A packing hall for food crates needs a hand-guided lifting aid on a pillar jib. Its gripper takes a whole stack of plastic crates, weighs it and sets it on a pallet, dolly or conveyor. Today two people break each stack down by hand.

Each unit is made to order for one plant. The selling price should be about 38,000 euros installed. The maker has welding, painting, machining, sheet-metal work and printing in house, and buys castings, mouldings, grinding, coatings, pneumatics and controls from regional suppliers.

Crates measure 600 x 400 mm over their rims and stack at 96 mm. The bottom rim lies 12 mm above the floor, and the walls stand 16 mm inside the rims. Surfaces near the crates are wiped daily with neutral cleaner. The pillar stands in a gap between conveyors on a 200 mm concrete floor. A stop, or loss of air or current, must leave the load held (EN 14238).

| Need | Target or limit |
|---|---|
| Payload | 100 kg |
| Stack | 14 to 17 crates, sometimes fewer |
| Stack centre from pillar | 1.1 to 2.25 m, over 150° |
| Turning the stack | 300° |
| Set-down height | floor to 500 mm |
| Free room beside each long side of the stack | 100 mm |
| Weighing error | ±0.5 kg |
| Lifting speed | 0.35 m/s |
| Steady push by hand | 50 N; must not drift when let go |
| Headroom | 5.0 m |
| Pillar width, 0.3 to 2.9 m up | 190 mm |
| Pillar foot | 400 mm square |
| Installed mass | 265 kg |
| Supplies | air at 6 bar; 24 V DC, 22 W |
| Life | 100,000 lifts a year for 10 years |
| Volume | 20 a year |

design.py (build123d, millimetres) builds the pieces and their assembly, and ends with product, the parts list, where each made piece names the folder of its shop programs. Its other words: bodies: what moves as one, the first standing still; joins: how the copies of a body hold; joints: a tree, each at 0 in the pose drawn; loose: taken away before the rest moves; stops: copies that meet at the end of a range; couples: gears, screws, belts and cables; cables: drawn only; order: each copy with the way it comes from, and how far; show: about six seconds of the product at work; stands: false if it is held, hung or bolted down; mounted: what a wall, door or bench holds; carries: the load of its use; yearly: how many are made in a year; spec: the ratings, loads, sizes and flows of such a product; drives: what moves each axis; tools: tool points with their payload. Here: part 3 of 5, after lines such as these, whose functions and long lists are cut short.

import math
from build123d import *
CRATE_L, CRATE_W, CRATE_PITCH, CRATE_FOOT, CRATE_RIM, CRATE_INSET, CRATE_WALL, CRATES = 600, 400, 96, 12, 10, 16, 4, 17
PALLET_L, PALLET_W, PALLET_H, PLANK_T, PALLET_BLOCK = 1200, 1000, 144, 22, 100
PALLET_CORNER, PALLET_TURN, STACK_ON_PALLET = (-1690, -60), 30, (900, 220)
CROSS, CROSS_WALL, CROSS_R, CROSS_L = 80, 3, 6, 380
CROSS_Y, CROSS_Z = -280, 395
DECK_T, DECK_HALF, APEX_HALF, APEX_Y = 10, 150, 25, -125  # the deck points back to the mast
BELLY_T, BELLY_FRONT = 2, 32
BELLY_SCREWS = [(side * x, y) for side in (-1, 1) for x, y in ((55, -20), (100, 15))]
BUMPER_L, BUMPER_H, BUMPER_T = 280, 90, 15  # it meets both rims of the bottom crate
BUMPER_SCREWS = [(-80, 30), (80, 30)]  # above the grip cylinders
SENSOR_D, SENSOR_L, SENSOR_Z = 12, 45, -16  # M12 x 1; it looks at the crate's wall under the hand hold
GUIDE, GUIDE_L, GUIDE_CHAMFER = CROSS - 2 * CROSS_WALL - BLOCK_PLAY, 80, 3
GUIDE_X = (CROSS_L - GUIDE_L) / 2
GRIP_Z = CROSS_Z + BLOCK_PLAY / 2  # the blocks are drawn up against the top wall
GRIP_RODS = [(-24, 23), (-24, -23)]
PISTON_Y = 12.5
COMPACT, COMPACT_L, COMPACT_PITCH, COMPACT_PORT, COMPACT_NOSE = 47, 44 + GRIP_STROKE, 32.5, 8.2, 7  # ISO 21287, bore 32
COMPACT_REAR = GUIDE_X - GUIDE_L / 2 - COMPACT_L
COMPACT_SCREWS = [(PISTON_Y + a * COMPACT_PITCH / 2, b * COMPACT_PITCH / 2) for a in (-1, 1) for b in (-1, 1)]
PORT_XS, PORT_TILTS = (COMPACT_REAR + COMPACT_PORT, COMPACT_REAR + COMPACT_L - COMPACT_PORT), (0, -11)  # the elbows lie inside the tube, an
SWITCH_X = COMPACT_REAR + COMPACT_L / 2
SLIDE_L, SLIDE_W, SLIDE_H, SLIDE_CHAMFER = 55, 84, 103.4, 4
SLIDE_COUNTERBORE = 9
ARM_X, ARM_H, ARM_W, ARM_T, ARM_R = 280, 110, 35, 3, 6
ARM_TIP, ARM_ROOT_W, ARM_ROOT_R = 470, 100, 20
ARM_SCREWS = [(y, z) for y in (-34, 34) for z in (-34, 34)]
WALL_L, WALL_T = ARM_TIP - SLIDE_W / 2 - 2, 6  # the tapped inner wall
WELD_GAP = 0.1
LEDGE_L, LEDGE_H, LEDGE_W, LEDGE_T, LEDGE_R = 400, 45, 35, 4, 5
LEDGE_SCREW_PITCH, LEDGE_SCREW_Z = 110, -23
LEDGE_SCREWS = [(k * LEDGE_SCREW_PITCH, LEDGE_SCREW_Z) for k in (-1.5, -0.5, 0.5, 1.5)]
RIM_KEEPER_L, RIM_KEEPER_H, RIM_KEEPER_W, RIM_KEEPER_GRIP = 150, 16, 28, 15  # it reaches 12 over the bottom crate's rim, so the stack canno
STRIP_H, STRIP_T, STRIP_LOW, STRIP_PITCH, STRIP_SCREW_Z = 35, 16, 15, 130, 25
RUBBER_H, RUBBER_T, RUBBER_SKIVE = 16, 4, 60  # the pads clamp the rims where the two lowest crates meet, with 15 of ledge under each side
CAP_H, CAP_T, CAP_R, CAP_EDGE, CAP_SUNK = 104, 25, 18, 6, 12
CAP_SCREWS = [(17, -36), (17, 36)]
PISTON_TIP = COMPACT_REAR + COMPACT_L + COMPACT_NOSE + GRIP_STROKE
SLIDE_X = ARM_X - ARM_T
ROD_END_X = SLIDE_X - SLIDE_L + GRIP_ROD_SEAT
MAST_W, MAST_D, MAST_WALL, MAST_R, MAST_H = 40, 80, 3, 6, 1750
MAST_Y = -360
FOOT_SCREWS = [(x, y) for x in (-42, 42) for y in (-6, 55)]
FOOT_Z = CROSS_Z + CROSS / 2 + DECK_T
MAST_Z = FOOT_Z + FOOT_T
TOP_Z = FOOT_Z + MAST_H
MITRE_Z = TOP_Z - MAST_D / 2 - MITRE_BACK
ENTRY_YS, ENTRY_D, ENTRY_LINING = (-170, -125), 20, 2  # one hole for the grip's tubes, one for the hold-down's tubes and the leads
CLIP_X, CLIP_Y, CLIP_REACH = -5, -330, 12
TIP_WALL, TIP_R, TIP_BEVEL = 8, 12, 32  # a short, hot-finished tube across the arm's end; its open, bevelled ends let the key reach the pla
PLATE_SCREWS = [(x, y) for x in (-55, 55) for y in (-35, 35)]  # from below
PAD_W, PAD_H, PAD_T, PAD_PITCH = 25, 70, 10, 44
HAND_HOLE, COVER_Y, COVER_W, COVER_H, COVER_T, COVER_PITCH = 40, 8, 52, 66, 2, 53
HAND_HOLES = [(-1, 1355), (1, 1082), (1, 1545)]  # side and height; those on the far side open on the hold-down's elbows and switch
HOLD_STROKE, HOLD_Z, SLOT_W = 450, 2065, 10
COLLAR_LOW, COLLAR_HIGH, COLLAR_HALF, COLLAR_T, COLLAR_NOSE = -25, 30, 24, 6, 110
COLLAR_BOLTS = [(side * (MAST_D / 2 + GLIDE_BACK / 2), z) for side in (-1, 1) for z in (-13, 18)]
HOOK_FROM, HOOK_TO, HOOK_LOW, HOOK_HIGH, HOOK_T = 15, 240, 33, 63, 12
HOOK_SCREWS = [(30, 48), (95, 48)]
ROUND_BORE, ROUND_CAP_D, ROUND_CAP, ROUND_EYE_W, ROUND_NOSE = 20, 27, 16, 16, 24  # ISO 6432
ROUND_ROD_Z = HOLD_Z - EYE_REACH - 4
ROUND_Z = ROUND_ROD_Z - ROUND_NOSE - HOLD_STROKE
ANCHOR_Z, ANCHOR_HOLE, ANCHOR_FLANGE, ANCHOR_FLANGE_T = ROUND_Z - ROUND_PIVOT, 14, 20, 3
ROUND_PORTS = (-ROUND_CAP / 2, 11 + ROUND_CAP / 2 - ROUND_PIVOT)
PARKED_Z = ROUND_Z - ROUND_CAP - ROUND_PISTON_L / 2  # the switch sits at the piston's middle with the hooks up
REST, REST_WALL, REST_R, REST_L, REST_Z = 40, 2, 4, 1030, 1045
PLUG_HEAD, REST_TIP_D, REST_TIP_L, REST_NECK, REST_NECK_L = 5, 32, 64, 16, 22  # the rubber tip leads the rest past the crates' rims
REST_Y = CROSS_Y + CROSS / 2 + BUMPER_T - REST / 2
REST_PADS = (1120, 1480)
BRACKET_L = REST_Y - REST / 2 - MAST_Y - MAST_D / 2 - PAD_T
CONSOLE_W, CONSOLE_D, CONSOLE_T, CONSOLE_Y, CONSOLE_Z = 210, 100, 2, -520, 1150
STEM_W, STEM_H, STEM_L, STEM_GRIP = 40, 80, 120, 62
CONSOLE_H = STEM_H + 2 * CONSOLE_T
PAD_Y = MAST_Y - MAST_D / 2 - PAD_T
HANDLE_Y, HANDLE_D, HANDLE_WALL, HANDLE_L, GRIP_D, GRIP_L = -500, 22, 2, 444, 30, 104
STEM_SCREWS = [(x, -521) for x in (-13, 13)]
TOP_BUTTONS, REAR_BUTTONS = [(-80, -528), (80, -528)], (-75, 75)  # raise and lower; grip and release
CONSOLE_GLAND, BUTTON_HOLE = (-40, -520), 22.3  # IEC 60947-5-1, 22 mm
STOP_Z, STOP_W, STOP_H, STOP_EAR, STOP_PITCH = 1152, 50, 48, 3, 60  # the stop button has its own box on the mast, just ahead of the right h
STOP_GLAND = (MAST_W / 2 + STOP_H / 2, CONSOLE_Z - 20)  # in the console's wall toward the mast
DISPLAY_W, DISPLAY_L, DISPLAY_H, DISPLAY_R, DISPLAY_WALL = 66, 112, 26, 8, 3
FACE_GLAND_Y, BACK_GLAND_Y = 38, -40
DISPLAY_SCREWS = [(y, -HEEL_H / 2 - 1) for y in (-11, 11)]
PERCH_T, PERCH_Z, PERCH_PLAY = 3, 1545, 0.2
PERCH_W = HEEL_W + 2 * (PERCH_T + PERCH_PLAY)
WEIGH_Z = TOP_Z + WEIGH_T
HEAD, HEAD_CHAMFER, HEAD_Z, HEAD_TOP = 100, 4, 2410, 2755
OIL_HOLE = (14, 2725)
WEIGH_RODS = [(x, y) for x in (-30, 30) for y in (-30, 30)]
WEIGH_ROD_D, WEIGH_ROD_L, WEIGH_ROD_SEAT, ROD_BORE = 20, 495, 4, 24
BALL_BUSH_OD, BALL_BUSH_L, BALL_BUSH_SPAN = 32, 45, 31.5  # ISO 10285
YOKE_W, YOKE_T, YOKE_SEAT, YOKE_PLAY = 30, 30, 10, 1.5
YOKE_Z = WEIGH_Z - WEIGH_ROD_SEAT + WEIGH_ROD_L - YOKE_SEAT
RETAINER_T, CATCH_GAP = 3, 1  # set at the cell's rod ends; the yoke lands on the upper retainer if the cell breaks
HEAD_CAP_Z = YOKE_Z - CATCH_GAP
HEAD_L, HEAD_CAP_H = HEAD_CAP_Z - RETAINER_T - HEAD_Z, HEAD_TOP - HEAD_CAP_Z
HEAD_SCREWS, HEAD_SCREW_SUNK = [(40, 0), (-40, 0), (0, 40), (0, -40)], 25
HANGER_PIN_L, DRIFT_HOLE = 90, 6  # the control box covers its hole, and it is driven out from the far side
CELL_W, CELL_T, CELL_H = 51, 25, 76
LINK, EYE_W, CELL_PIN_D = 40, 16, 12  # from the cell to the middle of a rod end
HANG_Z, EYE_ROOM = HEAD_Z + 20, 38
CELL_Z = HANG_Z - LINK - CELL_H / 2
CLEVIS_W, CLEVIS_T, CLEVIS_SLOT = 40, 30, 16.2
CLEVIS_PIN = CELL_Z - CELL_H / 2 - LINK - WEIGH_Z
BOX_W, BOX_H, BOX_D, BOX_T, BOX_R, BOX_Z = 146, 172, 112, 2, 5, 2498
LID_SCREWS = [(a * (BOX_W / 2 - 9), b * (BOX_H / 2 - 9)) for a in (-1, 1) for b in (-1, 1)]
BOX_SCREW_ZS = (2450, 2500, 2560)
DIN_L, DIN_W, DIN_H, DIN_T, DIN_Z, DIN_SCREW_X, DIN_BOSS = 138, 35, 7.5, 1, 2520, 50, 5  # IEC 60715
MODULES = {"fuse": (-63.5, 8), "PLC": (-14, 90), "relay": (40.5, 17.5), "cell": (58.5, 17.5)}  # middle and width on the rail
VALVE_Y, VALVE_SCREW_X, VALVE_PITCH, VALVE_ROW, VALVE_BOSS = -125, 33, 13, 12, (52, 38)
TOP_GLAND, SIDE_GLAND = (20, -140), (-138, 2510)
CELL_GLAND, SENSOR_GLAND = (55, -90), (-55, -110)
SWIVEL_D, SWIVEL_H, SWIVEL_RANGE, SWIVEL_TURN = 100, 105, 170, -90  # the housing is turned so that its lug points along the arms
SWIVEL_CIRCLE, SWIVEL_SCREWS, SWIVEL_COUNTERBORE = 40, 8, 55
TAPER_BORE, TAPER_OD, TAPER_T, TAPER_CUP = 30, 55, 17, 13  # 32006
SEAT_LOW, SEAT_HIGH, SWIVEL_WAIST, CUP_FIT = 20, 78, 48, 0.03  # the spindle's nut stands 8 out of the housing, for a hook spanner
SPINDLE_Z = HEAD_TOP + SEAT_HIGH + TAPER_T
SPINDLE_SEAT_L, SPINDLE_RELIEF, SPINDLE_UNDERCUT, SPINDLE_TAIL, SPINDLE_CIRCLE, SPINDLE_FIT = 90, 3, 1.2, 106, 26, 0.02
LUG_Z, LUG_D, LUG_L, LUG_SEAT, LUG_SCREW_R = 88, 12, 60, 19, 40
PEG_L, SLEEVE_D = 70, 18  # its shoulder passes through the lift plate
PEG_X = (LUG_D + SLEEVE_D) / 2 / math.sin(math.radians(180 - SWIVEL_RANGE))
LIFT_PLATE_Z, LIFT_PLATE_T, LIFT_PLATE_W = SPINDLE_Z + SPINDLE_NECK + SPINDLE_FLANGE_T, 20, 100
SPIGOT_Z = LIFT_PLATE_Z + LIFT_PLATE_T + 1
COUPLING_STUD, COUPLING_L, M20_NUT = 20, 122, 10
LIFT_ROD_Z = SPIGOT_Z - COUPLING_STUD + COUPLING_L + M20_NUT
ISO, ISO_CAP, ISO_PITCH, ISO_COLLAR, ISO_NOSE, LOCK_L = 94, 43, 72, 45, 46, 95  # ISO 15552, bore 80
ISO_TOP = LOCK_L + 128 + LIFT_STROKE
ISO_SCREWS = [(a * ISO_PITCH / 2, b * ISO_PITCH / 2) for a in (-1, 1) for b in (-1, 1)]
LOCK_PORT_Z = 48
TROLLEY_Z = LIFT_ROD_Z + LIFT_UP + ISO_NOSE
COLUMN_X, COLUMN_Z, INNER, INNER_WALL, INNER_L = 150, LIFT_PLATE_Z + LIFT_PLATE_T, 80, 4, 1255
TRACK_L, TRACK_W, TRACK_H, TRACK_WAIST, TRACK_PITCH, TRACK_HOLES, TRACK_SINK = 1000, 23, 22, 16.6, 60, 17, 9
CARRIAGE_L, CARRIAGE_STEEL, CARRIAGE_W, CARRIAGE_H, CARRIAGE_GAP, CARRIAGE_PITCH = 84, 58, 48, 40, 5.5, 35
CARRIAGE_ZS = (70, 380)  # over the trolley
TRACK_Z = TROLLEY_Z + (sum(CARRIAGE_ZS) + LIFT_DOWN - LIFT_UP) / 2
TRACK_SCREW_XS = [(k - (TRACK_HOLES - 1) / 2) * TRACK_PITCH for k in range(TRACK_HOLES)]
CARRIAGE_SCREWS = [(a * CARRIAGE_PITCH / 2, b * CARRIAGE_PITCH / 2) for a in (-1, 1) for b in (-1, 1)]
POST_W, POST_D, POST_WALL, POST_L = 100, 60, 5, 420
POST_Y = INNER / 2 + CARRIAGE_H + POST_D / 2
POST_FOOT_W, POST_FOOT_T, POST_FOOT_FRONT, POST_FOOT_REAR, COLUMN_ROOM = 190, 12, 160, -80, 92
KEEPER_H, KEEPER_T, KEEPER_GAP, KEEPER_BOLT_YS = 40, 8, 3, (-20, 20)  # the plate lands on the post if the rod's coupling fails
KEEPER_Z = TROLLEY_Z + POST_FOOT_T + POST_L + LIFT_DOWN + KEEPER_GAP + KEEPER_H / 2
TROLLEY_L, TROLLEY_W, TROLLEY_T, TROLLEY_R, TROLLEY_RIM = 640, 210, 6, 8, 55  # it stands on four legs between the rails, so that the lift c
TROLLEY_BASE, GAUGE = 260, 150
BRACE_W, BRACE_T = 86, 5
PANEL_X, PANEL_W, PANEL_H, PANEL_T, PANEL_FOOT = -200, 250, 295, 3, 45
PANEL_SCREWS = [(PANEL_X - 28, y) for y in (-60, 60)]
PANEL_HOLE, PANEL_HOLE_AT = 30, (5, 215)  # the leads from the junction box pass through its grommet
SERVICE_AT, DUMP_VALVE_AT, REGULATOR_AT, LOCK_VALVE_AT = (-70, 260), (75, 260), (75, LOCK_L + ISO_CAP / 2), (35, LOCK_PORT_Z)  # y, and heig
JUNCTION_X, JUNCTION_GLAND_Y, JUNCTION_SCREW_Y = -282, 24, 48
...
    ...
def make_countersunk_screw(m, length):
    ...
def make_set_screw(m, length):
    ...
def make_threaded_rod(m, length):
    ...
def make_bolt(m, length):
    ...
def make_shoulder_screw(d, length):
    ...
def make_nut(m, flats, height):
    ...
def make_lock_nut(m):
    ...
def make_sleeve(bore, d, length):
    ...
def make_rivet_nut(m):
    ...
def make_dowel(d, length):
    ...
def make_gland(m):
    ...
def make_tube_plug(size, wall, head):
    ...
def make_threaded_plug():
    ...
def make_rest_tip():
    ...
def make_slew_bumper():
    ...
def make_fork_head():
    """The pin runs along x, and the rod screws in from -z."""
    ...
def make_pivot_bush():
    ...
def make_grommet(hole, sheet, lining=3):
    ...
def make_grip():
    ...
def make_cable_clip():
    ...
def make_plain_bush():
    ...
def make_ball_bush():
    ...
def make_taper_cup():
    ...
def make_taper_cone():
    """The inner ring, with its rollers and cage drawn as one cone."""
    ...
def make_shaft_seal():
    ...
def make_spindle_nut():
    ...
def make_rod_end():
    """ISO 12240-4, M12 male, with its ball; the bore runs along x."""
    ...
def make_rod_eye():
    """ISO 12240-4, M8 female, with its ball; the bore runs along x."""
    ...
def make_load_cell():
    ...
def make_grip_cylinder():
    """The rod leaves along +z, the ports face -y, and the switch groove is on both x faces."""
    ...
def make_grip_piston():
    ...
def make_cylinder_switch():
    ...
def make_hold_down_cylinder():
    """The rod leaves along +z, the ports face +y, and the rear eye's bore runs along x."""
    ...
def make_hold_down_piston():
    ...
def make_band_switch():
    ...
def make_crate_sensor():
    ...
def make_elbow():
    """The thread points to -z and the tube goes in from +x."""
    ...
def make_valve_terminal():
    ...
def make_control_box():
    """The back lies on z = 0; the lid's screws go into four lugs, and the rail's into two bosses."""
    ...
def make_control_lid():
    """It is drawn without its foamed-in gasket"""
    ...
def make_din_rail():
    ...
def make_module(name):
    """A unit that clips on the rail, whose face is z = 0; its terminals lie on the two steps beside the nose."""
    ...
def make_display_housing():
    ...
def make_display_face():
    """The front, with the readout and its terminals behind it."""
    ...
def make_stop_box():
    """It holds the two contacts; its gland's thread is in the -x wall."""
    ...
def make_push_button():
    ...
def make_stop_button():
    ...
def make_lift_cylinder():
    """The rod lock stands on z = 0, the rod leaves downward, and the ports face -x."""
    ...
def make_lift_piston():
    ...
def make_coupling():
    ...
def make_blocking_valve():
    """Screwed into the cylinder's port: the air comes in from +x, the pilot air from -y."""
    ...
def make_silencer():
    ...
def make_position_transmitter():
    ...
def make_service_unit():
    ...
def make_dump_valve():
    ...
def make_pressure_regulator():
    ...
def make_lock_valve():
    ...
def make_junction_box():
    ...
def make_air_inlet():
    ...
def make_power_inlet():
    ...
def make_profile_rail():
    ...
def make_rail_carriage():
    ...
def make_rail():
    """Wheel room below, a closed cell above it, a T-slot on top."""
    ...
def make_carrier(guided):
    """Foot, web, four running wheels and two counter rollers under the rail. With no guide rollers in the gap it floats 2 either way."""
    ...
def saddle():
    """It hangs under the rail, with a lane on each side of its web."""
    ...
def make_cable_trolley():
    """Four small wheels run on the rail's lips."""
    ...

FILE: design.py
def make_end_clamp():
    """Its two jaws clip on the rail's lips."""
    with BuildPart() as clamp:
        saddle()
        with Locations((0, 0, -SLIDER_LOW)):
            Box(SLIDER_L / 2, SADDLE_W, SLIDER_LOW + RAIL_LIP + 6, align=ABOVE)
        with Locations((0, SADDLE_W / 2, 0), (0, -SADDLE_W / 2, 0)):
            Box(SLIDER_L, SADDLE_W - RAIL_GAP + 0.2, RAIL_LIP, align=ABOVE, mode=Mode.SUBTRACT)
    return clamp.part


def make_slot_bar():
    with BuildPart() as bar:
        with Locations((0, 0, -T_LIP)):
            Box(SLOT_BAR_L, T_W - 1, T_H - 1, align=BELOW)
            Box(SLOT_BAR_L, T_MOUTH - 0.4, T_LIP - 2, align=ABOVE)
        holes(on(SLOT_SCREWS, 0), Z, 10, T_LIP + T_H)
    return bar.part


def make_crate():
    length, width = CRATE_L - 2 * CRATE_INSET, CRATE_W - 2 * CRATE_INSET
    with BuildPart() as crate:
        Box(length - 9, width - 9, CRATE_FOOT, align=ABOVE)
        with Locations((0, 0, CRATE_FOOT)):
            Box(length, width, CRATE_PITCH, align=ABOVE)
        with Locations((0, 0, CRATE_FOOT), (0, 0, CRATE_FOOT + CRATE_PITCH - CRATE_RIM)):
            Box(CRATE_L, CRATE_W, CRATE_RIM, align=ABOVE)
        with Locations((0, 0, CRATE_FOOT + 3)):
            Box(length - 2 * CRATE_WALL, width - 2 * CRATE_WALL, CRATE_PITCH, align=ABOVE, mode=Mode.SUBTRACT)
        with Locations((0, 0, 3)):
            Box(length - 16, width - 16, CRATE_FOOT, align=ABOVE, mode=Mode.SUBTRACT)
        with Locations((0, 0, CRATE_FOOT + 0.6 * CRATE_PITCH)):
            Box(CRATE_L, 100, 30, mode=Mode.SUBTRACT)  # hand holds
            with GridLocations(CRATE_L / 3, 0, 3, 1):
                Box(60, CRATE_W, 30, mode=Mode.SUBTRACT)
    return crate.part


def make_pallet():
    pitch_x, pitch_y = (PALLET_L - PALLET_BLOCK) / 2, (PALLET_W - PALLET_BLOCK) / 2
    with BuildPart() as pallet:
        with GridLocations(0, pitch_y, 1, 3):
            Box(PALLET_L, PALLET_BLOCK, PLANK_T, align=ABOVE)
        with GridLocations(pitch_x, pitch_y, 3, 3):
            Box(PALLET_BLOCK, PALLET_BLOCK, PALLET_H - PLANK_T, align=ABOVE)
        with Locations((0, 0, PALLET_H - PLANK_T)):
            with GridLocations(0, pitch_y, 1, 3):
                Box(PALLET_L, PALLET_BLOCK, PLANK_T, align=BELOW)
            with GridLocations(pitch_x / 4, 0, 9, 1):
                Box(PALLET_BLOCK + 15, PALLET_W, PLANK_T, align=ABOVE)
    return pallet.part


# ======================================================================== where things stand

def spread(frames, local):
    """Each of the local places, in each frame."""
    return [frame * place for frame in frames for place in local]


def point(frame, x=0.0, y=0.0, z=0.0):
    return (frame * Pos(x, y, z)).position


CROSS_AT = Pos(0, CROSS_Y, CROSS_Z)
SIDES = [Pos(0, CROSS_Y, GRIP_Z) * Rot(0, turn, 0) for turn in (0, 180)]  # right, left
WALL_Y = CROSS_Y + ARM_TIP - WALL_L / 2
ARM_FACES = [facing((side * (ARM_X - ARM_W), WALL_Y, GRIP_Z), -X * side, -Y * side) for side in (1, -1)]
RIM_KEEPERS = [face * Pos(side * LEDGE_SCREW_PITCH, LEDGE_SCREW_Z, LEDGE_T) for face, side in zip(ARM_FACES, (1, -1))]  # on the ledges' rear screws
LEDGE_SEATS = [face * Pos(x, z, LEDGE_T) for face, side in zip(ARM_FACES, (1, -1)) for x, z in LEDGE_SCREWS if x * side < 0]
GRIP_ELBOWS = [facing((side * x, CROSS_Y + PISTON_Y - COMPACT / 2, GRIP_Z), -Y, (-X * side).rotate(Axis.Y, side * tilt)) for side in (1, -1) for x, tilt in zip(PORT_XS, PORT_TILTS)]
GRIP_SWITCHES = [facing((side * SWITCH_X, CROSS_Y + PISTON_Y, GRIP_Z - COMPACT / 2 + 4), -Z, X * side) for side in (1, -1)]
COVERS = [facing((side * MAST_W / 2, MAST_Y + COVER_Y, z), X * side, Y * side) for side, z in HAND_HOLES]
HOLD_ELBOWS = [facing((0, MAST_Y + ROUND_CAP_D / 2, ROUND_Z + z), Y, Z) for z in ROUND_PORTS]
COLLAR_AT = Pos(0, MAST_Y, HOLD_Z)
CAP_SEATS = spread(SIDES, places([(ARM_X - ARM_ROOT_W / 2 + x, CAP_SUNK - SLIDE_W / 2 - CAP_T, z) for x, z in CAP_SCREWS], -Y))
HOOK_SEATS = [COLLAR_AT * p for side in (1, -1) for p in places(across(HOOK_SCREWS, side * (COLLAR_HALF + COLLAR_T + HOOK_T)), X * side)]
REST_SEATS = [facing((0, MAST_Y + MAST_D / 2, z), Y, -X) for z in REST_PADS]
STEM_SEAT, PERCH_SEAT = (facing((0, MAST_Y - MAST_D / 2, z), -Y, X) for z in (CONSOLE_Z, PERCH_Z))
CONSOLE_TOP, CONSOLE_REAR = CONSOLE_Z + CONSOLE_H / 2, CONSOLE_Y - CONSOLE_D / 2
BUTTONS = places(on(TOP_BUTTONS, CONSOLE_TOP), Z) + [facing((x, CONSOLE_REAR, CONSOLE_Z), -Y, X) for x in REAR_BUTTONS]
STOP_BOX = facing((MAST_W / 2, MAST_Y, STOP_Z), X, Y)
REST_END = facing((0, REST_Y, REST_Z), -Z, X)
FACE = DISPLAY * Pos(0, 0, DISPLAY_H)
CLEVIS = Pos(0, 0, WEIGH_Z)
BOX_AT = facing((0, -HEAD / 2, BOX_Z), -Y, X)
DIN_AT = BOX_AT * Pos(0, DIN_Z - BOX_Z, BOX_T + DIN_BOSS)
MODULE_AT = {name: DIN_AT * Pos(x, 0, DIN_H) for name, (x, _) in MODULES.items()}
CONSOLE_BACK_GLAND = facing((STOP_GLAND[0], CONSOLE_Y + CONSOLE_D / 2, STOP_GLAND[1]), Y)
SHEET_GLANDS = [facing((*TOP_GLAND, BOX_HIGH), Z), facing((BOX_W / 2, *SIDE_GLAND), X), facing((*CELL_GLAND, BOX_LOW), -Z), facing((*SENSOR_GLAND, BOX_LOW), -Z),
                facing((*CONSOLE_GLAND, CONSOLE_TOP), Z), CONSOLE_BACK_GLAND]
FACE_GLAND, BACK_GLAND, STOP_BOX_GLAND = FACE * Pos(0, FACE_GLAND_Y, 0), DISPLAY * facing((0, BACK_GLAND_Y, 0), -Z), STOP_BOX * facing((-STOP_W / 2, 0, STOP_H / 2), -X)
RIVET_NUT_SEATS = spread([CROSS_AT], places(on(BELLY_SCREWS, -CROSS / 2), -Z) + places([(x, CROSS / 2, z) for x, z in BUMPER_SCREWS], Y))
SWIVEL_AT = Pos(0, 0, HEAD_TOP) * Rot(0, 0, SWIVEL_TURN)

TROLLEY_AT = Rot(0, 0, JIB_HEADING)  # its x runs out along the jib
ALONG, ACROSS = (way.rotate(Axis.Z, JIB_HEADING) for way in (X, Y))
ON_TROLLEY, UNDER_TROLLEY = TROLLEY_AT * Pos(0, 0, TROLLEY_Z), TROLLEY_AT * Pos(0, 0, TROLLEY_Z - TROLLEY_T)
COLUMN_AT = TROLLEY_AT * Pos(COLUMN_X, 0, 0) * Rot(0, 0, -90)
PEG_AT = TROLLEY_AT * Pos(PEG_X, 0, LIFT_PLATE_Z)
TRACK = COLUMN_AT * facing((0, INNER / 2, TRACK_Z), Y, Z)
CARRIAGES = [TRACK * Pos(TROLLEY_Z + z - TRACK_Z, 0, 0) for z in CARRIAGE_ZS]
KEEPER = COLUMN_AT * facing((INNER / 2, 0, KEEPER_Z), X, Y)
LOCK_ELBOW = ON_TROLLEY * facing((-ISO / 2, 0, LOCK_PORT_Z), -X, Y)
BLOCKING = ON_TROLLEY * facing((-ISO / 2, 0, LOCK_L + ISO_CAP / 2), -X, Y)
TRANSMITTER = ON_TROLLEY * Pos(0, 1.5 - ISO / 2, LOCK_L + ISO_CAP + 12)
SERVICE, DUMP_VALVE, REGULATOR, LOCK_VALVE = (ON_TROLLEY * Pos(PANEL_X, y, z) for y, z in (SERVICE_AT, DUMP_VALVE_AT, REGULATOR_AT, LOCK_VALVE_AT))
JUNCTION = ON_TROLLEY * Pos(JUNCTION_X, 0, 0) * Rot(0, 0, 90)
CARRIERS = [TROLLEY_AT * Pos(x, y, CARRIER_Z) * Rot(0, 0, 0 if y > 0 else 180) for x, y in TROLLEY_CARRIERS]
GUIDED, FLOATING = CARRIERS[::2], CARRIERS[1::2]  # one rail guides, and the other only carries
OUTER_BRACE, INNER_BRACE = (TROLLEY_AT * Pos(side * TROLLEY_BASE, 0, CARRIER_Z - TROLLEY_T - BRACE_T) for side in (1, -1))
HOSE_GLANDS = [UNDER_TROLLEY * facing((*AIR_IN_AT, 0), -Z), INNER_BRACE * facing((*BRACE_HOSE, 0), -Z)]
PLATE_GLANDS = [*spread([UNDER_TROLLEY], places(on(TROLLEY_GLANDS, 0), -Z)), *spread([OUTER_BRACE], places(on(BRACE_CABLES, 0), -Z)), INNER_BRACE * facing((*BRACE_CABLES[0], 0), -Z)]

JIB = TROLLEY_AT * Pos(-JIB_RADIUS, 0, 0)  # the pivot, on the floor
RAILS = [JIB * Pos(0, side * GAUGE, RAIL_Z) for side in (1, -1)]
RAIL_STOPS = [JIB * facing((x, side * (GAUGE + RAIL_W / 2), RAIL_Z + BUFFER_Z), Y * side) for side in (1, -1) for x in BUFFER_XS]
RAIL_ANGLES = [JIB * Pos(x, 0, RAIL_TOP + ANGLE_T) * Rot(0, 0, turn) for x, turn in ((ANGLE_X, 0), (TIP_X, 180))]
SLOT_SEATS = spread(RAIL_ANGLES, [Pos(SLOT_X, side * GAUGE, -ANGLE_T) for side in (1, -1)])
SLEW_BUMPERS = spread(RAILS, [facing((ANGLE_X, 0, BUFFER_Z), -X)])
TIE_FEET = [Vector(SPREADER_X, 0, PIVOT_Z + PIVOT_SPAN + EYE_T), Vector(TIP_X - ANGLE / 2, 0, RAIL_TOP + ANGLE_T)]
TIE_RUN = TIE_FEET[1] - TIE_FEET[0]
TIE_LUGS = [JIB * facing(foot + Y * side * TIE_Y, -Y, X) for foot in TIE_FEET for side in (1, -1)]
TIE_HEADS = [JIB * facing(foot + Vector(0, side * TIE_Y, TIE_LUG_H), TIE_RUN * end, Y * side) for side in (1, -1) for foot, end in zip(TIE_FEET, (-1, 1))]
TIE_NUT_SEATS = spread(TIE_HEADS, [facing((-TIE_HEAD / 2 - TIE_WASHER_T, 0, 0), X)])
END_CLAMP, SLIDER = (RAILS[1] * Pos(x, 0, 0) for x in (CLAMP_X, SLIDER_X))
FORKS = JIB * Rot(0, 0, SLEW_MIDDLE)
PILLAR = FORKS * Pos(-PIVOT_OFF, 0, 0)
FEED = PILLAR * Pos(0, 0, PILLAR_TOP)
ANCHOR_SEATS = spread([PILLAR], places(on(ANCHORS, BASE_T), Z))

PALLET = Pos(*PALLET_CORNER) * Rot(0, 0, PALLET_TURN)
STACK = PALLET * Pos(*STACK_ON_PALLET, PALLET_H)

if __name__ == "__main__":
    def each(shape, frames):
        return [frame * shape for frame in frames]

    button = {size: make_button_screw(*size) for size in ((3, 8), (4, 6), (4, 8), (5, 10), (5, 16), (6, 10), (6, 20), (8, 12), (8, 16))}
    cap = {size: make_cap_screw(*size) for size in ((6, 12), (6, 20), (6, 25), (6, 50), (6, 60), (8, 25), (8, 55), (8, 60), (8, 70), (10, 20), (10, 25), (10, 30), (10, 40), (12, 25))}
    sunk = {size: make_countersunk_screw(*size) for size in ((5, 25), (5, 30), (8, 25), (8, 35))}
    nut = {m: make_lock_nut(m) for m in (6, 8, 10, 12, 16)}

    assembly = Compound(children=[
        CROSS_AT * make_cross_tube(),  # Cross tube-1
        CROSS_AT * Pos(0, 0, CROSS / 2) * make_deck(),  # Deck-1
        CROSS_AT * Pos(0, 0, -CROSS / 2 - BELLY_T) * make_belly_cover(),  # Belly cover-1
        *each(make_rivet_nut(5), RIVET_NUT_SEATS),  # Small rivet nut
        *each(button[5, 16], spread([CROSS_AT], places(on(BELLY_SCREWS, -CROSS / 2 - BELLY_T), -Z))),  # Belly screw
        CROSS_AT * facing((0, CROSS / 2, 0), Y, X) * make_front_bumper(),  # Front bumper-1
        *each(sunk[5, 30], spread([CROSS_AT], places([(x, CROSS / 2 + BUMPER_T, z) for x, z in BUMPER_SCREWS], Y))),  # Bumper screw
        CROSS_AT * facing((0, CROSS / 2, SENSOR_Z), Y) * make_crate_sensor(),  # Crate sensor-1
        *each(make_guide_block(), spread(SIDES, [Pos(GUIDE_X, 0, 0)])),  # Guide block
        *each(sunk[8, 25], spread([CROSS_AT], places(on(DECK_SCREWS, CROSS / 2 + DECK_T), Z))),  # Deck screw
        *each(make_plain_bush(), spread(SIDES, [p for side in (1, -1) for p in places(across(GRIP_RODS, GUIDE_X + side * GUIDE_L / 2), X * side)])),  # Plain bush
        *each(make_grip_cylinder(), spread(SIDES, [facing((COMPACT_REAR, PISTON_Y, 0), X, -Z)])),  # Grip cylinder
        *each(make_grip_piston(), spread(SIDES, [facing((PISTON_TIP, PISTON_Y, 0), X, -Z)])),  # Grip piston
        *each(cap[6, 50], spread(SIDES, places(across(COMPACT_SCREWS, GUIDE_X), X))),  # Grip cylinder screw
        *each(make_cylinder_switch(), GRIP_SWITCHES),  # Grip switch
        *each(make_elbow(), [*GRIP_ELBOWS, *HOLD_ELBOWS, LOCK_ELBOW]),  # Elbow
        *each(make_push_rod(), spread(SIDES, [facing((ROD_END_X, PISTON_Y, 0), X, Y)])),  # Push rod
        *each(make_grip_rod(), spread(SIDES, places(across(GRIP_RODS, ROD_END_X), X))),  # Grip rod
        *each(make_slide_block(), spread(SIDES, [Pos(SLIDE_X, 0, 0)])),  # Slide block
        *each(cap[8, 25], spread(SIDES, places(across([*GRIP_RODS, (PISTON_Y, 0)], SLIDE_X - SLIDE_COUNTERBORE), X))),  # Rod screw
        *each(make_arm(), spread(SIDES, [Pos(ARM_X, 0, 0)])),  # Arm
        *each(button[8, 16], spread(SIDES, places(across(ARM_SCREWS, ARM_X), X))),  # Arm screw
        *each(make_arm_wall(), ARM_FACES),  # Arm wall
        *each(make_arm_tip(), spread(SIDES, [facing((ARM_X - (ARM_W + ARM_T - WALL_T) / 2, y, 0), Y, X) for y in (ARM_TIP, ARM_TIP - WALL_L + ARM_T)])),  # Arm tip
        *each(make_ledge(), ARM_FACES),  # Ledge
        *each(button[6, 10], LEDGE_SEATS),  # Ledge screw
        *each(make_rim_keeper(), RIM_KEEPERS),  # Rim keeper
        *each(cap[6, 25], spread(RIM_KEEPERS, places(on(RIM_KEEPER_SCREWS, RIM_KEEPER_GRIP), Z))),  # Rim keeper screw
        *each(make_wear_strip(), spread(ARM_FACES, [Pos(0, STRIP_LOW, 0)])),  # Wear strip
        *each(sunk[5, 25], spread(ARM_FACES, places(on(STRIP_SCREWS, STRIP_T), Z))),  # Strip screw
        *each(make_grip_pad(), spread(ARM_FACES, [Pos(0, STRIP_LOW + STRIP_H - RUBBER_H / 2, STRIP_T)])),  # Grip pad
        *each(make_corner_cap(), spread(SIDES, [facing((ARM_X - ARM_ROOT_W / 2, -SLIDE_W / 2, 0), -Y, X)])),  # Corner cap
        *each(cap[6, 25], spread(CAP_SEATS, [Pos(0, 0, WASHER_T)])),  # Cap screw

        Pos(0, MAST_Y, FOOT_Z) * make_mast_foot(),  # Mast foot-1
        *each(make_sleeve(10.5, 20, 2), [Pos(x, MAST_Y + y, MAST_Z) for x, y in FOOT_SCREWS]),  # Foot washer
        *each(make_bolt(10, 30), [Pos(x, MAST_Y + y, MAST_Z + 2) for x, y in FOOT_SCREWS]),  # Foot bolt
        Pos(0, MAST_Y, MAST_Z) * make_mast(),  # Mast-1
        facing((0, MAST_Y, MITRE_Z), Y + Z, X) * make_mitre_plate(),  # Mitre plate-1
        Pos(0, MAST_Y, TOP_Z - MAST_D / 2) * make_top_arm(),  # Top arm-1
        Pos(0, 0, TOP_Z - MAST_D / 2) * make_top_arm_tip(),  # Top arm tip-1
        *each(make_mast_pad(), [*REST_SEATS, STEM_SEAT, PERCH_SEAT]),  # Mast pad
        *each(make_switch_cover(), COVERS),  # Switch cover
        *each(button[3, 8], spread(COVERS, places(on(COVER_SCREWS, COVER_T), Z))),  # Cover screw
        *each(make_grommet(ENTRY_D, MAST_WALL, ENTRY_LINING), [Pos(0, y, TOP_Z) for y in ENTRY_YS]),  # Entry grommet
        Pos(CLIP_X, CLIP_Y, TOP_Z) * make_cable_clip(),  # Cable clip-1
        Pos(CLIP_X + CLIP_REACH, CLIP_Y, TOP_Z + 2) * button[3, 8],  # Clip screw-1

        Pos(0, MAST_Y, ROUND_Z) * make_hold_down_cylinder(),  # Hold-down cylinder-1
        Pos(0, MAST_Y, ROUND_ROD_Z) * make_hold_down_piston(),  # Hold-down piston-1
        Pos(0, MAST_Y, PARKED_Z) * Rot(0, 0, 180) * make_band_switch(),  # Hold-down switch-1
        Pos(0, MAST_Y, ROUND_ROD_Z) * make_nut(8, 13, 4),  # Rod eye nut-1
        COLLAR_AT * make_rod_eye(),  # Rod eye-1
        *each(make_anchor_bush(), [facing((side * MAST_W / 2, MAST_Y, ANCHOR_Z), X * side) for side in (1, -1)]),  # Anchor bush
        facing((-MAST_W / 2 - ANCHOR_FLANGE_T, MAST_Y, ANCHOR_Z), -X) * make_bolt(8, 60),  # Anchor bolt-1
        facing((MAST_W / 2 + ANCHOR_FLANGE_T, MAST_Y, ANCHOR_Z), X) * nut[8],  # Anchor nut-1
        *each(make_glide(), [COLLAR_AT * Rot(0, 0, a) for a in (0, 180)]),  # Glide
        *each(make_collar_plate(), [COLLAR_AT * facing((x, 0, 0), X, Y) for x in (COLLAR_HALF, -COLLAR_HALF - COLLAR_T)]),  # Collar plate
        *each(make_bolt(6, 70), spread([COLLAR_AT], places(across(COLLAR_BOLTS, -COLLAR_HALF - COLLAR_T), -X))),  # Collar bolt
        *each(nut[6], spread([COLLAR_AT], places(across([*COLLAR_BOLTS, (0, 0)], COLLAR_HALF + COLLAR_T), X))),  # Collar nut
        COLLAR_AT * facing((COLLAR_HALF + COLLAR_T, 0, 0), -X) * make_shoulder_screw(8, 2 * (COLLAR_HALF + COLLAR_T)),  # Collar pin-1
        *each(make_hook(), [COLLAR_AT * facing((x, 0, 0), X, Y) for x in (COLLAR_HALF + COLLAR_T, -COLLAR_HALF - COLLAR_T - HOOK_T)]),  # Hook
        *each(button[6, 20], spread(HOOK_SEATS, [Pos(0, 0, WASHER_T)])),  # Hook screw
        *each(make_sleeve(6.4, 12, WASHER_T), CAP_SEATS + HOOK_SEATS),  # Washer

        Pos(0, REST_Y, REST_Z) * make_stack_rest(),  # Stack rest-1
        *each(make_rest_bracket(), spread(REST_SEATS, [Pos(0, 0, PAD_T)])),  # Rest bracket
        *each(cap[8, 55], spread(REST_SEATS, places(on(PAD_SCREWS, PAD_T + BRACKET_L + REST_WALL), Z))),  # Rest screw
        Pos(0, REST_Y, REST_Z + REST_L) * make_tube_plug(REST, REST_WALL, PLUG_HEAD),  # Rest plug-1
        REST_END * make_threaded_plug(),  # Threaded plug-1
        REST_END * Pos(0, 0, PLUG_HEAD) * make_rest_tip(),  # Rest tip-1

        STEM_SEAT * Pos(0, 0, PAD_T) * make_handle_stem(),  # Handle stem-1
        *each(cap[8, 70], spread([STEM_SEAT], places(on(PAD_SCREWS, PAD_T + STEM_GRIP), Z))),  # Stem screw
        facing((0, HANDLE_Y, CONSOLE_Z), X) * make_handle_bar(),  # Handle bar-1
        facing((0, HANDLE_Y - HANDLE_D / 2 - 16, CONSOLE_Z), -Y) * make_set_screw(8, 16),  # Handle set screw-1
        *each(make_grip(), [facing((side * (HANDLE_L / 2 + 4), HANDLE_Y, CONSOLE_Z), X * side) for side in (1, -1)]),  # Hand grip
        Pos(0, CONSOLE_Y, CONSOLE_TOP - CONSOLE_H) * make_console_base(),  # Console base-1
        Pos(0, CONSOLE_Y, CONSOLE_TOP) * Rot(0, 180, 0) * make_console_shell(),  # Console shell-1
        *each(button[5, 10], [p for side in (1, -1) for p in places(on(STEM_SCREWS, CONSOLE_Z + side * CONSOLE_H / 2), Z * side)]),  # Console screw
        *each(make_push_button(), BUTTONS),  # Push button
        *each(make_nut(22, 25, 3), spread(BUTTONS, [Pos(0, 0, -CONSOLE_T - 3)])),  # Button nut

        STOP_BOX * make_stop_box(),  # Stop box-1
        STOP_BOX * Pos(0, 0, STOP_H) * make_stop_button(),  # Stop button-1
        *each(button[4, 6], spread([STOP_BOX], places(on(STOP_SCREWS, STOP_EAR), Z))),  # Stop box screw

        Pos(0, PAD_Y, PERCH_Z) * make_display_bracket(),  # Display bracket-1
        *each(button[8, 12], spread([PERCH_SEAT], places(on(PAD_SCREWS, PAD_T + PERCH_T), Z))),  # Display bracket screw
        DISPLAY * make_display_housing(),  # Display housing-1
        FACE * make_display_face(),  # Display face-1
        *each(button[5, 10], spread([DISPLAY], [p for side in (1, -1) for p in places(across(DISPLAY_SCREWS, side * PERCH_W / 2), X * side)])),  # Display screw

        Pos(0, 0, TOP_Z) * make_weigh_plate(),  # Weigh plate-1
        *each(cap[10, 20], places(on(PLATE_SCREWS, TOP_Z - TIP_WALL), -Z)),  # Mast flange screw
        *each(make_weigh_rod(), [Pos(x, y, WEIGH_Z - WEIGH_ROD_SEAT) for x, y in WEIGH_RODS]),  # Weigh rod
        *each(cap[10, 25], places(on(WEIGH_RODS, TOP_Z), -Z)),  # Weigh plate screw
        facing((0, 0, TOP_Z), -Z) * cap[10, 30],  # Clevis screw-1
        CLEVIS * make_cell_clevis(),  # Cell clevis-1
        CLEVIS * facing((CLEVIS_W / 2, 0, CLEVIS_PIN), -X) * make_shoulder_screw(CELL_PIN_D, CLEVIS_W),  # Clevis pin-1
        CLEVIS * facing((CLEVIS_W / 2, 0, CLEVIS_PIN), X) * nut[10],  # Clevis nut-1
        Pos(0, 0, CELL_Z) * make_load_cell(),  # Load cell-1
        *each(make_rod_end(), [facing((0, 0, CELL_Z + side * (CELL_H / 2 + LINK)), Z * side, bore) for side, bore in ((1, Y), (-1, X))]),  # Rod end
        *each(make_nut(12, 18, 6), [facing((0, 0, CELL_Z + side * CELL_H / 2), Z * side) for side in (1, -1)]),  # Cell nut
        facing((0, HANGER_PIN_L + 1 - HEAD / 2, HANG_Z), -Y) * make_dowel(CELL_PIN_D, HANGER_PIN_L),  # Hanger pin-1
        Pos(0, 0, HEAD_Z) * make_head_block(),  # Head block-1
        *each(make_ball_bush(), [Pos(x, y, HEAD_Z + z) for z in (0, HEAD_L - BALL_BUSH_L) for x, y in WEIGH_RODS]),  # Ball bush
        *each(make_bush_retainer(), [Pos(0, 0, z - RETAINER_T) for z in (HEAD_Z, HEAD_CAP_Z)]),  # Bush retainer
        *each(button[8, 16], places(on(HEAD_SCREWS[:2], HEAD_Z - RETAINER_T), -Z)),  # Retainer screw
        Pos(0, 0, YOKE_Z) * make_rod_yoke(),  # Rod yoke-1
        *each(cap[10, 40], places(on(WEIGH_RODS, YOKE_Z + YOKE_T), Z)),  # Yoke screw
        Pos(0, 0, HEAD_CAP_Z) * make_head_cap(),  # Head cap-1
        *each(cap[8, 60], places(on(HEAD_SCREWS, HEAD_TOP - HEAD_SCREW_SUNK), Z)),  # Head screw
        facing((OIL_HOLE[0], -HEAD / 2, OIL_HOLE[1]), -Y) * make_set_screw(6, 10),  # Oil plug-1

        BOX_AT * make_control_box(),  # Control box-1
        *each(button[8, 16], places([(0, -HEAD / 2 - BOX_T, z) for z in BOX_SCREW_ZS], -Y)),  # Box screw
        DIN_AT * make_din_rail(),  # DIN rail-1
        *each(button[4, 6], [DIN_AT * Pos(x, 0, DIN_T) for x, _ in DIN_SCREWS]),  # DIN rail screw
        MODULE_AT["fuse"] * make_module("fuse"),  # Fuse terminal-1
        MODULE_AT["PLC"] * make_module("PLC"),  # PLC-1
        MODULE_AT["relay"] * make_module("relay"),  # Safety relay-1
        MODULE_AT["cell"] * make_module("cell"),  # Cell transmitter-1
        Pos(0, VALVE_Y, BOX_LOW + BOX_T) * make_valve_terminal(),  # Valve terminal-1
        *each(button[4, 8], places(on(VALVE_SCREWS, BOX_LOW), -Z)),  # Valve screw
        BOX_AT * Pos(0, 0, BOX_D) * make_control_lid(),  # Control lid-1
        *each(button[4, 8], spread([BOX_AT], places(on(LID_SCREWS, BOX_D + BOX_T), Z))),  # Lid screw
        *each(make_gland(16), [*SHEET_GLANDS, FACE_GLAND, BACK_GLAND, STOP_BOX_GLAND, *PLATE_GLANDS]),  # Cable gland
        *each(make_nut(16, GLANDS[16][3], 5), spread(SHEET_GLANDS, [Pos(0, 0, -BOX_T - 5)])),  # Gland nut

        SWIVEL_AT * make_swivel_housing(),  # Swivel housing-1
        *each(cap[6, 60], places(swivel_screws(HEAD_TOP + SWIVEL_H - SWIVEL_COUNTERBORE), Z)),  # Swivel screw
        *each(make_taper_cup(), [facing((0, 0, HEAD_TOP + SEAT_HIGH), Z), facing((0, 0, HEAD_TOP + SEAT_LOW), -Z)]),  # Bearing cup
        *each(make_taper_cone(), [facing((0, 0, HEAD_TOP + SEAT_HIGH), Z), facing((0, 0, HEAD_TOP + SEAT_LOW), -Z)]),  # Bearing cone
        facing((0, 0, HEAD_TOP + SWIVEL_H), -Z) * make_shaft_seal(),  # Swivel seal-1
        TROLLEY_AT * Pos(0, 0, SPINDLE_Z) * make_spindle(),  # Spindle-1
        facing((0, 0, HEAD_TOP + SEAT_LOW - TAPER_T), -Z) * make_spindle_nut(),  # Spindle nut-1
        SWIVEL_AT * facing((LUG_SEAT - SWIVEL_D / 2, 0, LUG_Z), -X) * make_dowel(LUG_D, LUG_L),  # Swivel lug-1
        SWIVEL_AT * Pos(-LUG_SCREW_R, 0, LUG_Z + LUG_D / 2 + 10) * make_set_screw(6, 10),  # Lug set screw-1
        PEG_AT * facing((0, 0, LIFT_PLATE_T), -Z) * make_shoulder_screw(LUG_D, PEG_L),  # Swivel peg-1
        PEG_AT * Pos(0, 0, LIFT_PLATE_T) * nut[10],  # Peg nut-1
        PEG_AT * facing((0, 0, 0), -Z) * make_sleeve(LUG_D, SLEEVE_D, PEG_L - LIFT_PLATE_T),  # Swivel buffer-1

        TROLLEY_AT * Pos(0, 0, LIFT_PLATE_Z) * make_lift_plate(),  # Lift plate-1
        *each(sunk[8, 35], spread([TROLLEY_AT], places(around(SPINDLE_CIRCLE, 4, 45, COLUMN_Z), Z))),  # Spindle screw
        COLUMN_AT * Pos(0, 0, COLUMN_Z) * make_inner_column(),  # Inner column-1
        COLUMN_AT * Pos(0, 0, COLUMN_Z + INNER_L) * make_tube_plug(INNER, INNER_WALL, PLUG_HEAD),  # Column plug-1
        TRACK * make_profile_rail(),  # Profile rail-1
        *each(cap[6, 20], [TRACK * Pos(x, 0, TRACK_H - TRACK_SINK) for x in TRACK_SCREW_XS]),  # Rail screw
        KEEPER * make_keeper_plate(),  # Keeper plate-1
        *each(make_bolt(10, 25), [KEEPER * Pos(y, 0, KEEPER_T) for y in KEEPER_BOLT_YS]),  # Keeper bolt
        *each(nut[10], [KEEPER * facing((y, 0, -INNER_WALL), -Z) for y in KEEPER_BOLT_YS]),  # Keeper nut
        Pos(0, 0, SPIGOT_Z - COUPLING_STUD) * make_coupling(),  # Floating coupling-1
        *each(make_nut(20, 30, M20_NUT), [Pos(0, 0, SPIGOT_Z), Pos(0, 0, LIFT_ROD_Z - M20_NUT)]),  # Coupling nut
        ON_TROLLEY * make_lift_cylinder(),  # Lift cylinder-1
        Pos(0, 0, LIFT_ROD_Z) * make_lift_piston(),  # Lift piston-1
        *each(cap[10, 20], spread([UNDER_TROLLEY], places(on(ISO_SCREWS, 0), -Z))),  # Lift cylinder screw
        BLOCKING * make_blocking_valve(),  # Blocking valve-1
        ON_TROLLEY * facing((-ISO / 2, 0, ISO_TOP - ISO_CAP / 2), -X) * make_silencer(),  # Silencer-1
        TRANSMITTER * make_position_transmitter(),  # Lift position sensor-1
        *each(make_rail_carriage(), CARRIAGES),  # Rail carriage
        COLUMN_AT * Pos(0, POST_Y, TROLLEY_Z + POST_FOOT_T) * make_guide_post(),  # Guide post-1
        COLUMN_AT * Pos(0, 0, TROLLEY_Z) * make_post_foot(),  # Post foot-1
        *each(cap[6, 12], spread(CARRIAGES, places(on(CARRIAGE_SCREWS, CARRIAGE_H + POST_WALL), Z))),  # Carriage screw
        *each(cap[10, 20], spread([UNDER_TROLLEY], places(on(POST_ON_TROLLEY, 0), -Z))),  # Post screw

        ON_TROLLEY * Rot(180, 0, 0) * make_trolley_frame(),  # Trolley frame-1
        *each(make_trolley_leg(), CARRIERS),  # Trolley leg
        *each(make_trolley_brace(), [OUTER_BRACE, INNER_BRACE]),  # Trolley brace
        ON_TROLLEY * Pos(PANEL_X, 0, 0) * make_air_panel(),  # Air panel-1
        ON_TROLLEY * facing((PANEL_X, *PANEL_HOLE_AT), X) * make_grommet(PANEL_HOLE, PANEL_T),  # Panel grommet-1
        *each(button[8, 12], spread([ON_TROLLEY], places(on(PANEL_SCREWS, PANEL_T), Z))),  # Panel screw
        SERVICE * make_service_unit(),  # Filter regulator-1
        DUMP_VALVE * make_dump_valve(),  # Dump valve-1
        REGULATOR * make_pressure_regulator(),  # Balance regulator-1
        LOCK_VALVE * make_lock_valve(),  # Lock valve-1
        *each(button[5, 10], spread([ON_TROLLEY], places(across(UNIT_SCREWS, PANEL_X - PANEL_T), -X))),  # Unit screw
        JUNCTION * make_junction_box(),  # Junction box-1
        *each(button[8, 16], [UNDER_TROLLEY * facing((JUNCTION_X, side * JUNCTION_SCREW_Y, 0), -Z) for side in (1, -1)]),  # Junction screw
        *each(make_gland(20), HOSE_GLANDS),  # Hose gland
        *each(make_carrier(True), GUIDED),  # Wheel carrier
        *each(make_carrier(False), FLOATING),  # Floating carrier
        *each(cap[12, 25], spread(CARRIERS, places(on(CARRIER_SCREWS, -TROLLEY_T - BRACE_T), -Z))),  # Trolley screw

        *each(make_rail(), spread(RAILS, [Pos(RAIL_X, 0, 0)])),  # Jib rail
        *each(make_sleeve(12, BUFFER_D, RAIL_W - 2 * RAIL_WALL - 1), spread(RAIL_STOPS, [Pos(0, 0, RAIL_WALL + 0.5 - RAIL_W)])),  # Rail buffer
        *each(make_bolt(12, 100), RAIL_STOPS),  # Buffer bolt
        *each(nut[12], spread(RAIL_STOPS, [facing((0, 0, -RAIL_W), -Z)])),  # Buffer nut
        END_CLAMP * make_end_clamp(),  # End clamp-1
        SLIDER * make_cable_trolley(),  # Cable trolley-1
        *each(make_rail_angle(), spread(RAIL_ANGLES, [Rot(180, 0, 0)])),  # Rail angle
        *each(make_slot_bar(), SLOT_SEATS),  # Slot bar
        *each(cap[10, 25], spread(SLOT_SEATS, places(on(SLOT_SCREWS, ANGLE_T), Z))),  # Slot screw
        *each(make_slew_bumper(), SLEW_BUMPERS),  # Slew bumper
        *each(nut[10], spread(SLEW_BUMPERS, [facing((0, 0, -ANGLE_T), -Z)])),  # Bumper nut
        JIB * Pos(0, 0, PIVOT_Z) * make_pivot_lug(),  # Pivot lug-1
        JIB * Pos(ANGLE_X - KING / 2, 0, PIVOT_Z + EYE_T) * make_king_post(),  # King post-1
        JIB * Pos(0, 0, PIVOT_Z + PIVOT_SPAN) * make_spreader(),  # Spreader-1
        *each(make_pivot_bush(), [JIB * facing((0, 0, PIVOT_Z), -Z), JIB * Pos(0, 0, PIVOT_Z + PIVOT_SPAN + EYE_T)]),  # Pivot bush
        *each(make_tie_lug(), TIE_LUGS),  # Tie lug
        *each(make_fork_head(), TIE_HEADS),  # Fork head
        *each(make_threaded_rod(TIE_D, TIE_L), spread(TIE_HEADS[::2], [Pos(0, 0, (TIE_L - TIE_RUN.length) / 2)])),  # Tie rod
        *each(make_nut(TIE_D, HEXAGON[TIE_D][0], TIE_D / 2), spread(TIE_HEADS, [facing((0, 0, -TIE_HEAD_REACH), -Z)])),  # Tie rod nut
        *each(make_shoulder_screw(TIE_D, TIE_HEAD + TIE_WASHER_T), TIE_NUT_SEATS),  # Tie pin
        *each(make_sleeve(17, 30, TIE_WASHER_T), TIE_NUT_SEATS),  # Tie washer
        *each(nut[12], spread(TIE_NUT_SEATS, [facing((0, 0, 0), -Z)])),  # Tie pin nut

        PILLAR * make_base_plate(),  # Base plate-1
        PILLAR * Pos(0, 0, BASE_T) * make_jib_post(),  # Jib post-1
        *each(make_gusset(), [PILLAR * Rot(0, 0, turn) * facing((PILLAR_D / 2 + WELD_GAP, 0, BASE_T), -Y, X) for turn in GUSSET_TURNS]),  # Gusset
        *each(make_threaded_rod(16, ANCHOR_L), spread(ANCHOR_SEATS, [Pos(0, 0, ANCHOR_L - BASE_T)])),  # Floor anchor
        *each(make_sleeve(17, 30, ANCHOR_WASHER_T), ANCHOR_SEATS),  # Floor washer
        *each(make_nut(16, *HEXAGON[16][::2]), spread(ANCHOR_SEATS, [Pos(0, 0, ANCHOR_WASHER_T)])),  # Floor nut
        *each(make_fork_plate(), [FORKS * Pos(0, 0, z + up) for z in FORK_ZS for up in (0, FORK_H - FORK_T)]),  # Fork plate
        FORKS * Pos(0, 0, FORK_ZS[0] + FORK_T) * make_sleeve(21, 37, THRUST_T),  # Thrust washer-1
        *each(make_shoulder_screw(PIVOT_D, FORK_H), [FORKS * Pos(0, 0, z) for z in FORK_ZS]),  # Pivot pin
        *each(nut[16], [FORKS * facing((0, 0, z), -Z) for z in FORK_ZS]),  # Pivot nut
        FEED * make_feed_plate(),  # Feed plate-1
        FEED * Pos(*FEED_AIR, FEED_T) * make_air_inlet(),  # Air inlet-1
        FEED * Pos(*FEED_POWER, FEED_T) * make_power_inlet(),  # Power inlet-1

        PALLET * Pos(PALLET_L / 2, PALLET_W / 2) * make_pallet(),  # Pallet-1
        *each(make_crate(), [STACK * Pos(0, 0, k * CRATE_PITCH) for k in range(CRATES)]),  # Crate
    ])


# ======================================================================== pieces

STAINLESS, STEEL, SHEET, ALUMINIUM, EXTRUSION = "stainless steel 304", "mild steel S235", "steel DC01", "aluminium 6061-T6", "aluminium 6063-T6"
ACETAL, STRONG_STEEL = "acetal (POM)", "structural steel S355"
YELLOW, LIGHT_GREY, GREY, BLACK, DARK_BLUE = "#e8c414 paint", "#c9cacb paint", "#8f9092 paint", "black paint", "#232a78 paint"


def made(material, finish, *names):
    return {name: {"folder": name.lower().replace(" ", "_"), "material": material, "finish": finish} for name in names}


def standard(size, *names, finish="stainless steel"):
    return {name: {"bought": size, "finish": finish} for name in names}


def unit(name, material, finish, grams, *threads):
    return {"bought": name, "material": material, "finish": finish, "grams": grams, **({"threads": list(threads)} if threads else {})}


def male(d, pitch, start, end):
    return {"male": True, "d": d, "pitch": pitch, "from": [0, 0, start], "to": [0, 0, end]}


def female(d, pitch, mouths, way, depth):
    """Threads in the face that looks along way."""
    return [{"male": False, "d": d, "pitch": pitch, "from": list(Vector(p)), "to": list(Vector(p) - way * depth)} for p in mouths]


def shoulder_screw(d, length, grams):
    m, thread = SHOULDER[d][:2]
    return unit(f"shoulder screw {d} x {length}, M{m}, ISO 7379, 12.9", "steel", "blackened steel", grams, male(m, PITCH[m], 0, -thread))


def rivet_nut(m, material, finish, grams):
    d, length, thread = RIVET_NUTS[m]
    return unit(f"flush-head rivet nut M{m}, hole {d} mm, {material}", material, finish, grams, *female(m, PITCH[m], [(0, 0, -length)], -Z, thread))


G18_PITCH, G38_PITCH = 0.907, 1.337
GRIP_CYLINDER = "compact air cylinder, ISO 21287, bore 32, stroke 30, magnetic piston, 483 N at 6 bar"
HOLD_CYLINDER = "round air cylinder 20 x 450, ISO 6432, magnetic piston, 188 N at 6 bar"
LIFT_CYLINDER = "low-friction air cylinder 80 x 600, ISO 15552, with spring-applied rod lock 5000 N, 3016 N at 6 bar"
TAPER_BEARING = "taper roller bearing 32006, 30 x 55 x 17"
PROFILE_RAIL = f"profile rail and carriage 25, standard, {TRACK_L} long, 26.5 kN"
STOP_BUTTON = "emergency stop in a box 50 x 50 x 48, IP65, 30 mm mushroom, two NC contacts, 24 V 4 A"
WEIGHT_DISPLAY = "remote weight display 66 x 112, IP65, RS-485, 24 V 1 W, with loop-through terminals"
DIN_CLIP = "with a clip for the DIN rail"

PIECES = {
    **made(STAINLESS, "stainless steel", "Cross tube", "Deck", "Belly cover", "Arm", "Arm wall", "Arm tip", "Ledge", "Push rod", "Switch cover", "Anchor bush", "Collar plate", "Handle bar", "Console shell"),
    **made(STAINLESS, "stainless steel", "Mast foot", "Bush retainer", "Weigh plate"),
    **made("HDPE", "grey plastic", "Front bumper"),
    **made("rubber NBR", "black rubber", "Grip pad"),
    **made(ALUMINIUM, "aluminium", "Guide block", "Slide block", "Rest bracket", "Handle stem", "Cell clevis", "Rod yoke", "Wear strip", "Rim keeper"),
    **made(ACETAL, "black plastic", "Corner cap"),
    **made(ACETAL, "grey plastic", "Glide"),
    **made(ACETAL, "white plastic", "Hook"),
    **made(STRONG_STEEL, YELLOW, "Mast", "Top arm", "Top arm tip"),
    **made(STEEL, YELLOW, "Mast pad"),
    **made(EXTRUSION, GREY, "Stack rest"),
    **made(ALUMINIUM, LIGHT_GREY, "Head block", "Head cap"),
    **made(SHEET, BLACK, "Console base"),
    **made(STRONG_STEEL, BLACK, "Display bracket"),
    **made(SHEET, LIGHT_GREY, "Air panel"),
    **made("hardened shaft steel", "chrome", "Weigh rod", "Grip rod"),
    **made(ALUMINIUM, "black anodised", "Swivel housing"),
    **made("alloy steel 42CrMo4", "blackened steel", "Spindle"),
    **made(STRONG_STEEL, "zinc steel", "Lift plate"),
    **made(STEEL, "zinc steel", "Inner column", "Keeper plate"),
    **made(STEEL, GREY, "Guide post", "Post foot", "Trolley frame", "Trolley leg", "Trolley brace"),
    **made(STRONG_STEEL, GREY, "Rail angle", "King post", "Pivot lug", "Spreader", "Tie lug"),
    **made(STRONG_STEEL, DARK_BLUE, "Jib post", "Base plate", "Gusset", "Fork plate", "Feed plate"),
    **made(STRONG_STEEL, YELLOW, "Mitre plate"),

    **standard("ISO7380 M3x8", "Cover screw", "Clip screw"),
    **standard("ISO7380 M4x6", "Stop box screw", "DIN rail screw"),
    **standard("ISO7380 M4x8", "Valve screw", "Lid screw"),
    **standard("ISO7380 M5x10", "Console screw", "Unit screw", "Display screw"),
    **standard("ISO7380 M5x16", "Belly screw"),
    **standard("ISO7380 M6x10", "Ledge screw"),
    **standard("ISO7380 M6x20", "Hook screw"),
    **standard("ISO7380 M8x12", "Display bracket screw", "Panel screw"),
    **standard("ISO7380 M8x16", "Arm screw", "Retainer screw", "Box screw", "Junction screw"),
    **standard("ISO4762 M6x12", "Carriage screw", finish="zinc steel"),
    **standard("ISO4762 M6x20", "Rail screw", finish="zinc steel"),
    **standard("ISO4762 M6x25", "Cap screw", "Rim keeper screw"),
    **standard("ISO4762 M6x50", "Grip cylinder screw"),
    **standard("ISO4762 M6x60", "Swivel screw"),
    **standard("ISO4762 M8x25", "Rod screw"),
    **standard("ISO4762 M8x55", "Rest screw"),
    **standard("ISO4762 M8x60", "Head screw"),
    **standard("ISO4762 M8x70", "Stem screw"),
    **standard("ISO4762 M10x20", "Mast flange screw"),
    **standard("ISO4762 M10x20", "Post screw", "Lift cylinder screw", finish="zinc steel"),
    **standard("ISO4762 M10x25", "Slot screw", finish="zinc steel"),
    **standard("ISO4762 M10x25", "Weigh plate screw"),
    **standard("ISO4762 M10x30", "Clevis screw"),
    **standard("ISO4762 M10x40", "Yoke screw"),
    **standard("ISO4762 M12x25", "Trolley screw", finish="zinc steel"),
    **standard("ISO10642 M5x25", "Strip screw"),
    **standard("ISO10642 M5x30", "Bumper screw"),
    **standard("ISO10642 M8x25", "Deck screw"),
    **standard("ISO10642 M8x35", "Spindle screw", finish="zinc steel"),
    **standard("ISO4026 M6x10", "Lug set screw", "Oil plug"),
    **standard("ISO4026 M8x16", "Handle set screw"),
    **standard("ISO4017 M6x70", "Collar bolt"),
    **standard("ISO4017 M8x60", "Anchor bolt"),
    **standard("ISO4017 M10x25", "Keeper bolt"),
    **standard("ISO4017 M10x30", "Foot bolt"),
    **standard("ISO4017 M12x100", "Buffer bolt", finish="zinc steel"),
    **standard("ISO7040 M6", "Collar nut"),
    **standard("ISO7040 M8", "Anchor nut"),

    **standard("ISO7040 M10", "Clevis nut", "Peg nut", "Keeper nut", "Bumper nut"),
    **standard("ISO7040 M12", "Buffer nut", "Tie pin nut", finish="zinc steel"),
    **standard("ISO7040 M16", "Pivot nut", finish="zinc steel"),
    **standard("ISO4032 M16", "Floor nut", finish="zinc steel"),
    **standard(f"ROD M{TIE_D}x{TIE_L}", "Tie rod", finish="zinc steel"),
    **standard("ISO4035 M16", "Tie rod nut", finish="zinc steel"),
    **standard("ISO4035 M8", "Rod eye nut"),
    **standard("ISO4035 M12", "Cell nut"),
    **standard("ISO4035 M20x1.5", "Coupling nut", finish="zinc steel"),
    **standard("ISO7089 M6", "Washer"),
    **standard("ISO7089 M10", "Foot washer"),
    **standard("ISO7089 M16", "Tie washer", "Floor washer", finish="zinc steel"),
    **standard("ISO7089 M20", "Thrust washer"),
    **standard("ISO2338 12x90", "Hanger pin"),

    "Collar pin": shoulder_screw(8, 60, 31),
    "Clevis pin": shoulder_screw(CELL_PIN_D, CLEVIS_W, 58),
    "Swivel lug": unit("hardened dowel pin 12 x 60, ISO 8734", "bearing steel", "steel", 53),
    "Swivel peg": shoulder_screw(LUG_D, PEG_L, 84),
    "Tie pin": shoulder_screw(TIE_D, TIE_HEAD + TIE_WASHER_T, 105),
    "Pivot pin": shoulder_screw(PIVOT_D, FORK_H, 200),
    "Pivot bush": unit("flanged wrapped bush 20 x 23 x 16.5, flange 30, PTFE-lined steel, ISO 3547", "steel", "steel", 17),
    "Fork head": unit("fork head DIN 71752, 16 x 64, M16", "steel", "zinc steel", 410, *female(TIE_D, PITCH[TIE_D], [(0, 0, -TIE_HEAD_REACH)], -Z, TIE_HEAD_REACH - TIE_HEAD_SLOT)),
    "Floor anchor": unit("bonded anchor stud M16, 8.8", "steel", "zinc steel", 66, male(16, PITCH[16], 0, -ANCHOR_L)),
    "Slew bumper": unit("rubber buffer 50 x 30 with M10 stud, 70 Shore A", "rubber", "black rubber", 105, male(10, PITCH[10], 0, -BUMPER_STUD)),
    "Swivel buffer": unit("polyurethane buffer sleeve 12 x 18 x 50, 90 Shore A", "rubber", "black rubber", 9),
    "Rail buffer": unit("rubber buffer sleeve 12 x 40 x 73, 70 Shore A", "rubber", "black rubber", 100),
    "Plain bush": unit("flanged plain bush 16 x 18 x 17, flange 24, plastic", "acetal", "dark grey plastic", 1.6),
    "Ball bush": unit("linear ball bush 20 x 32 x 45, self-aligning, 2100 N, static 1670 N", "bearing steel", "steel", 60),
    "Bearing cup": unit(TAPER_BEARING, "bearing steel", "steel", 56),
    "Bearing cone": unit(TAPER_BEARING, "bearing steel", "steel", 114),
    "Swivel seal": unit("rotary shaft seal 40 x 62 x 7, type AS, nbr", "rubber NBR", "black rubber", 27),
    "Spindle nut": unit("self-locking slotted shaft nut M30 x 1.5, 45 x 11", "steel", "zinc steel", 60, *female(30, 1.5, [(0, 0, 0)], -Z, 11)),
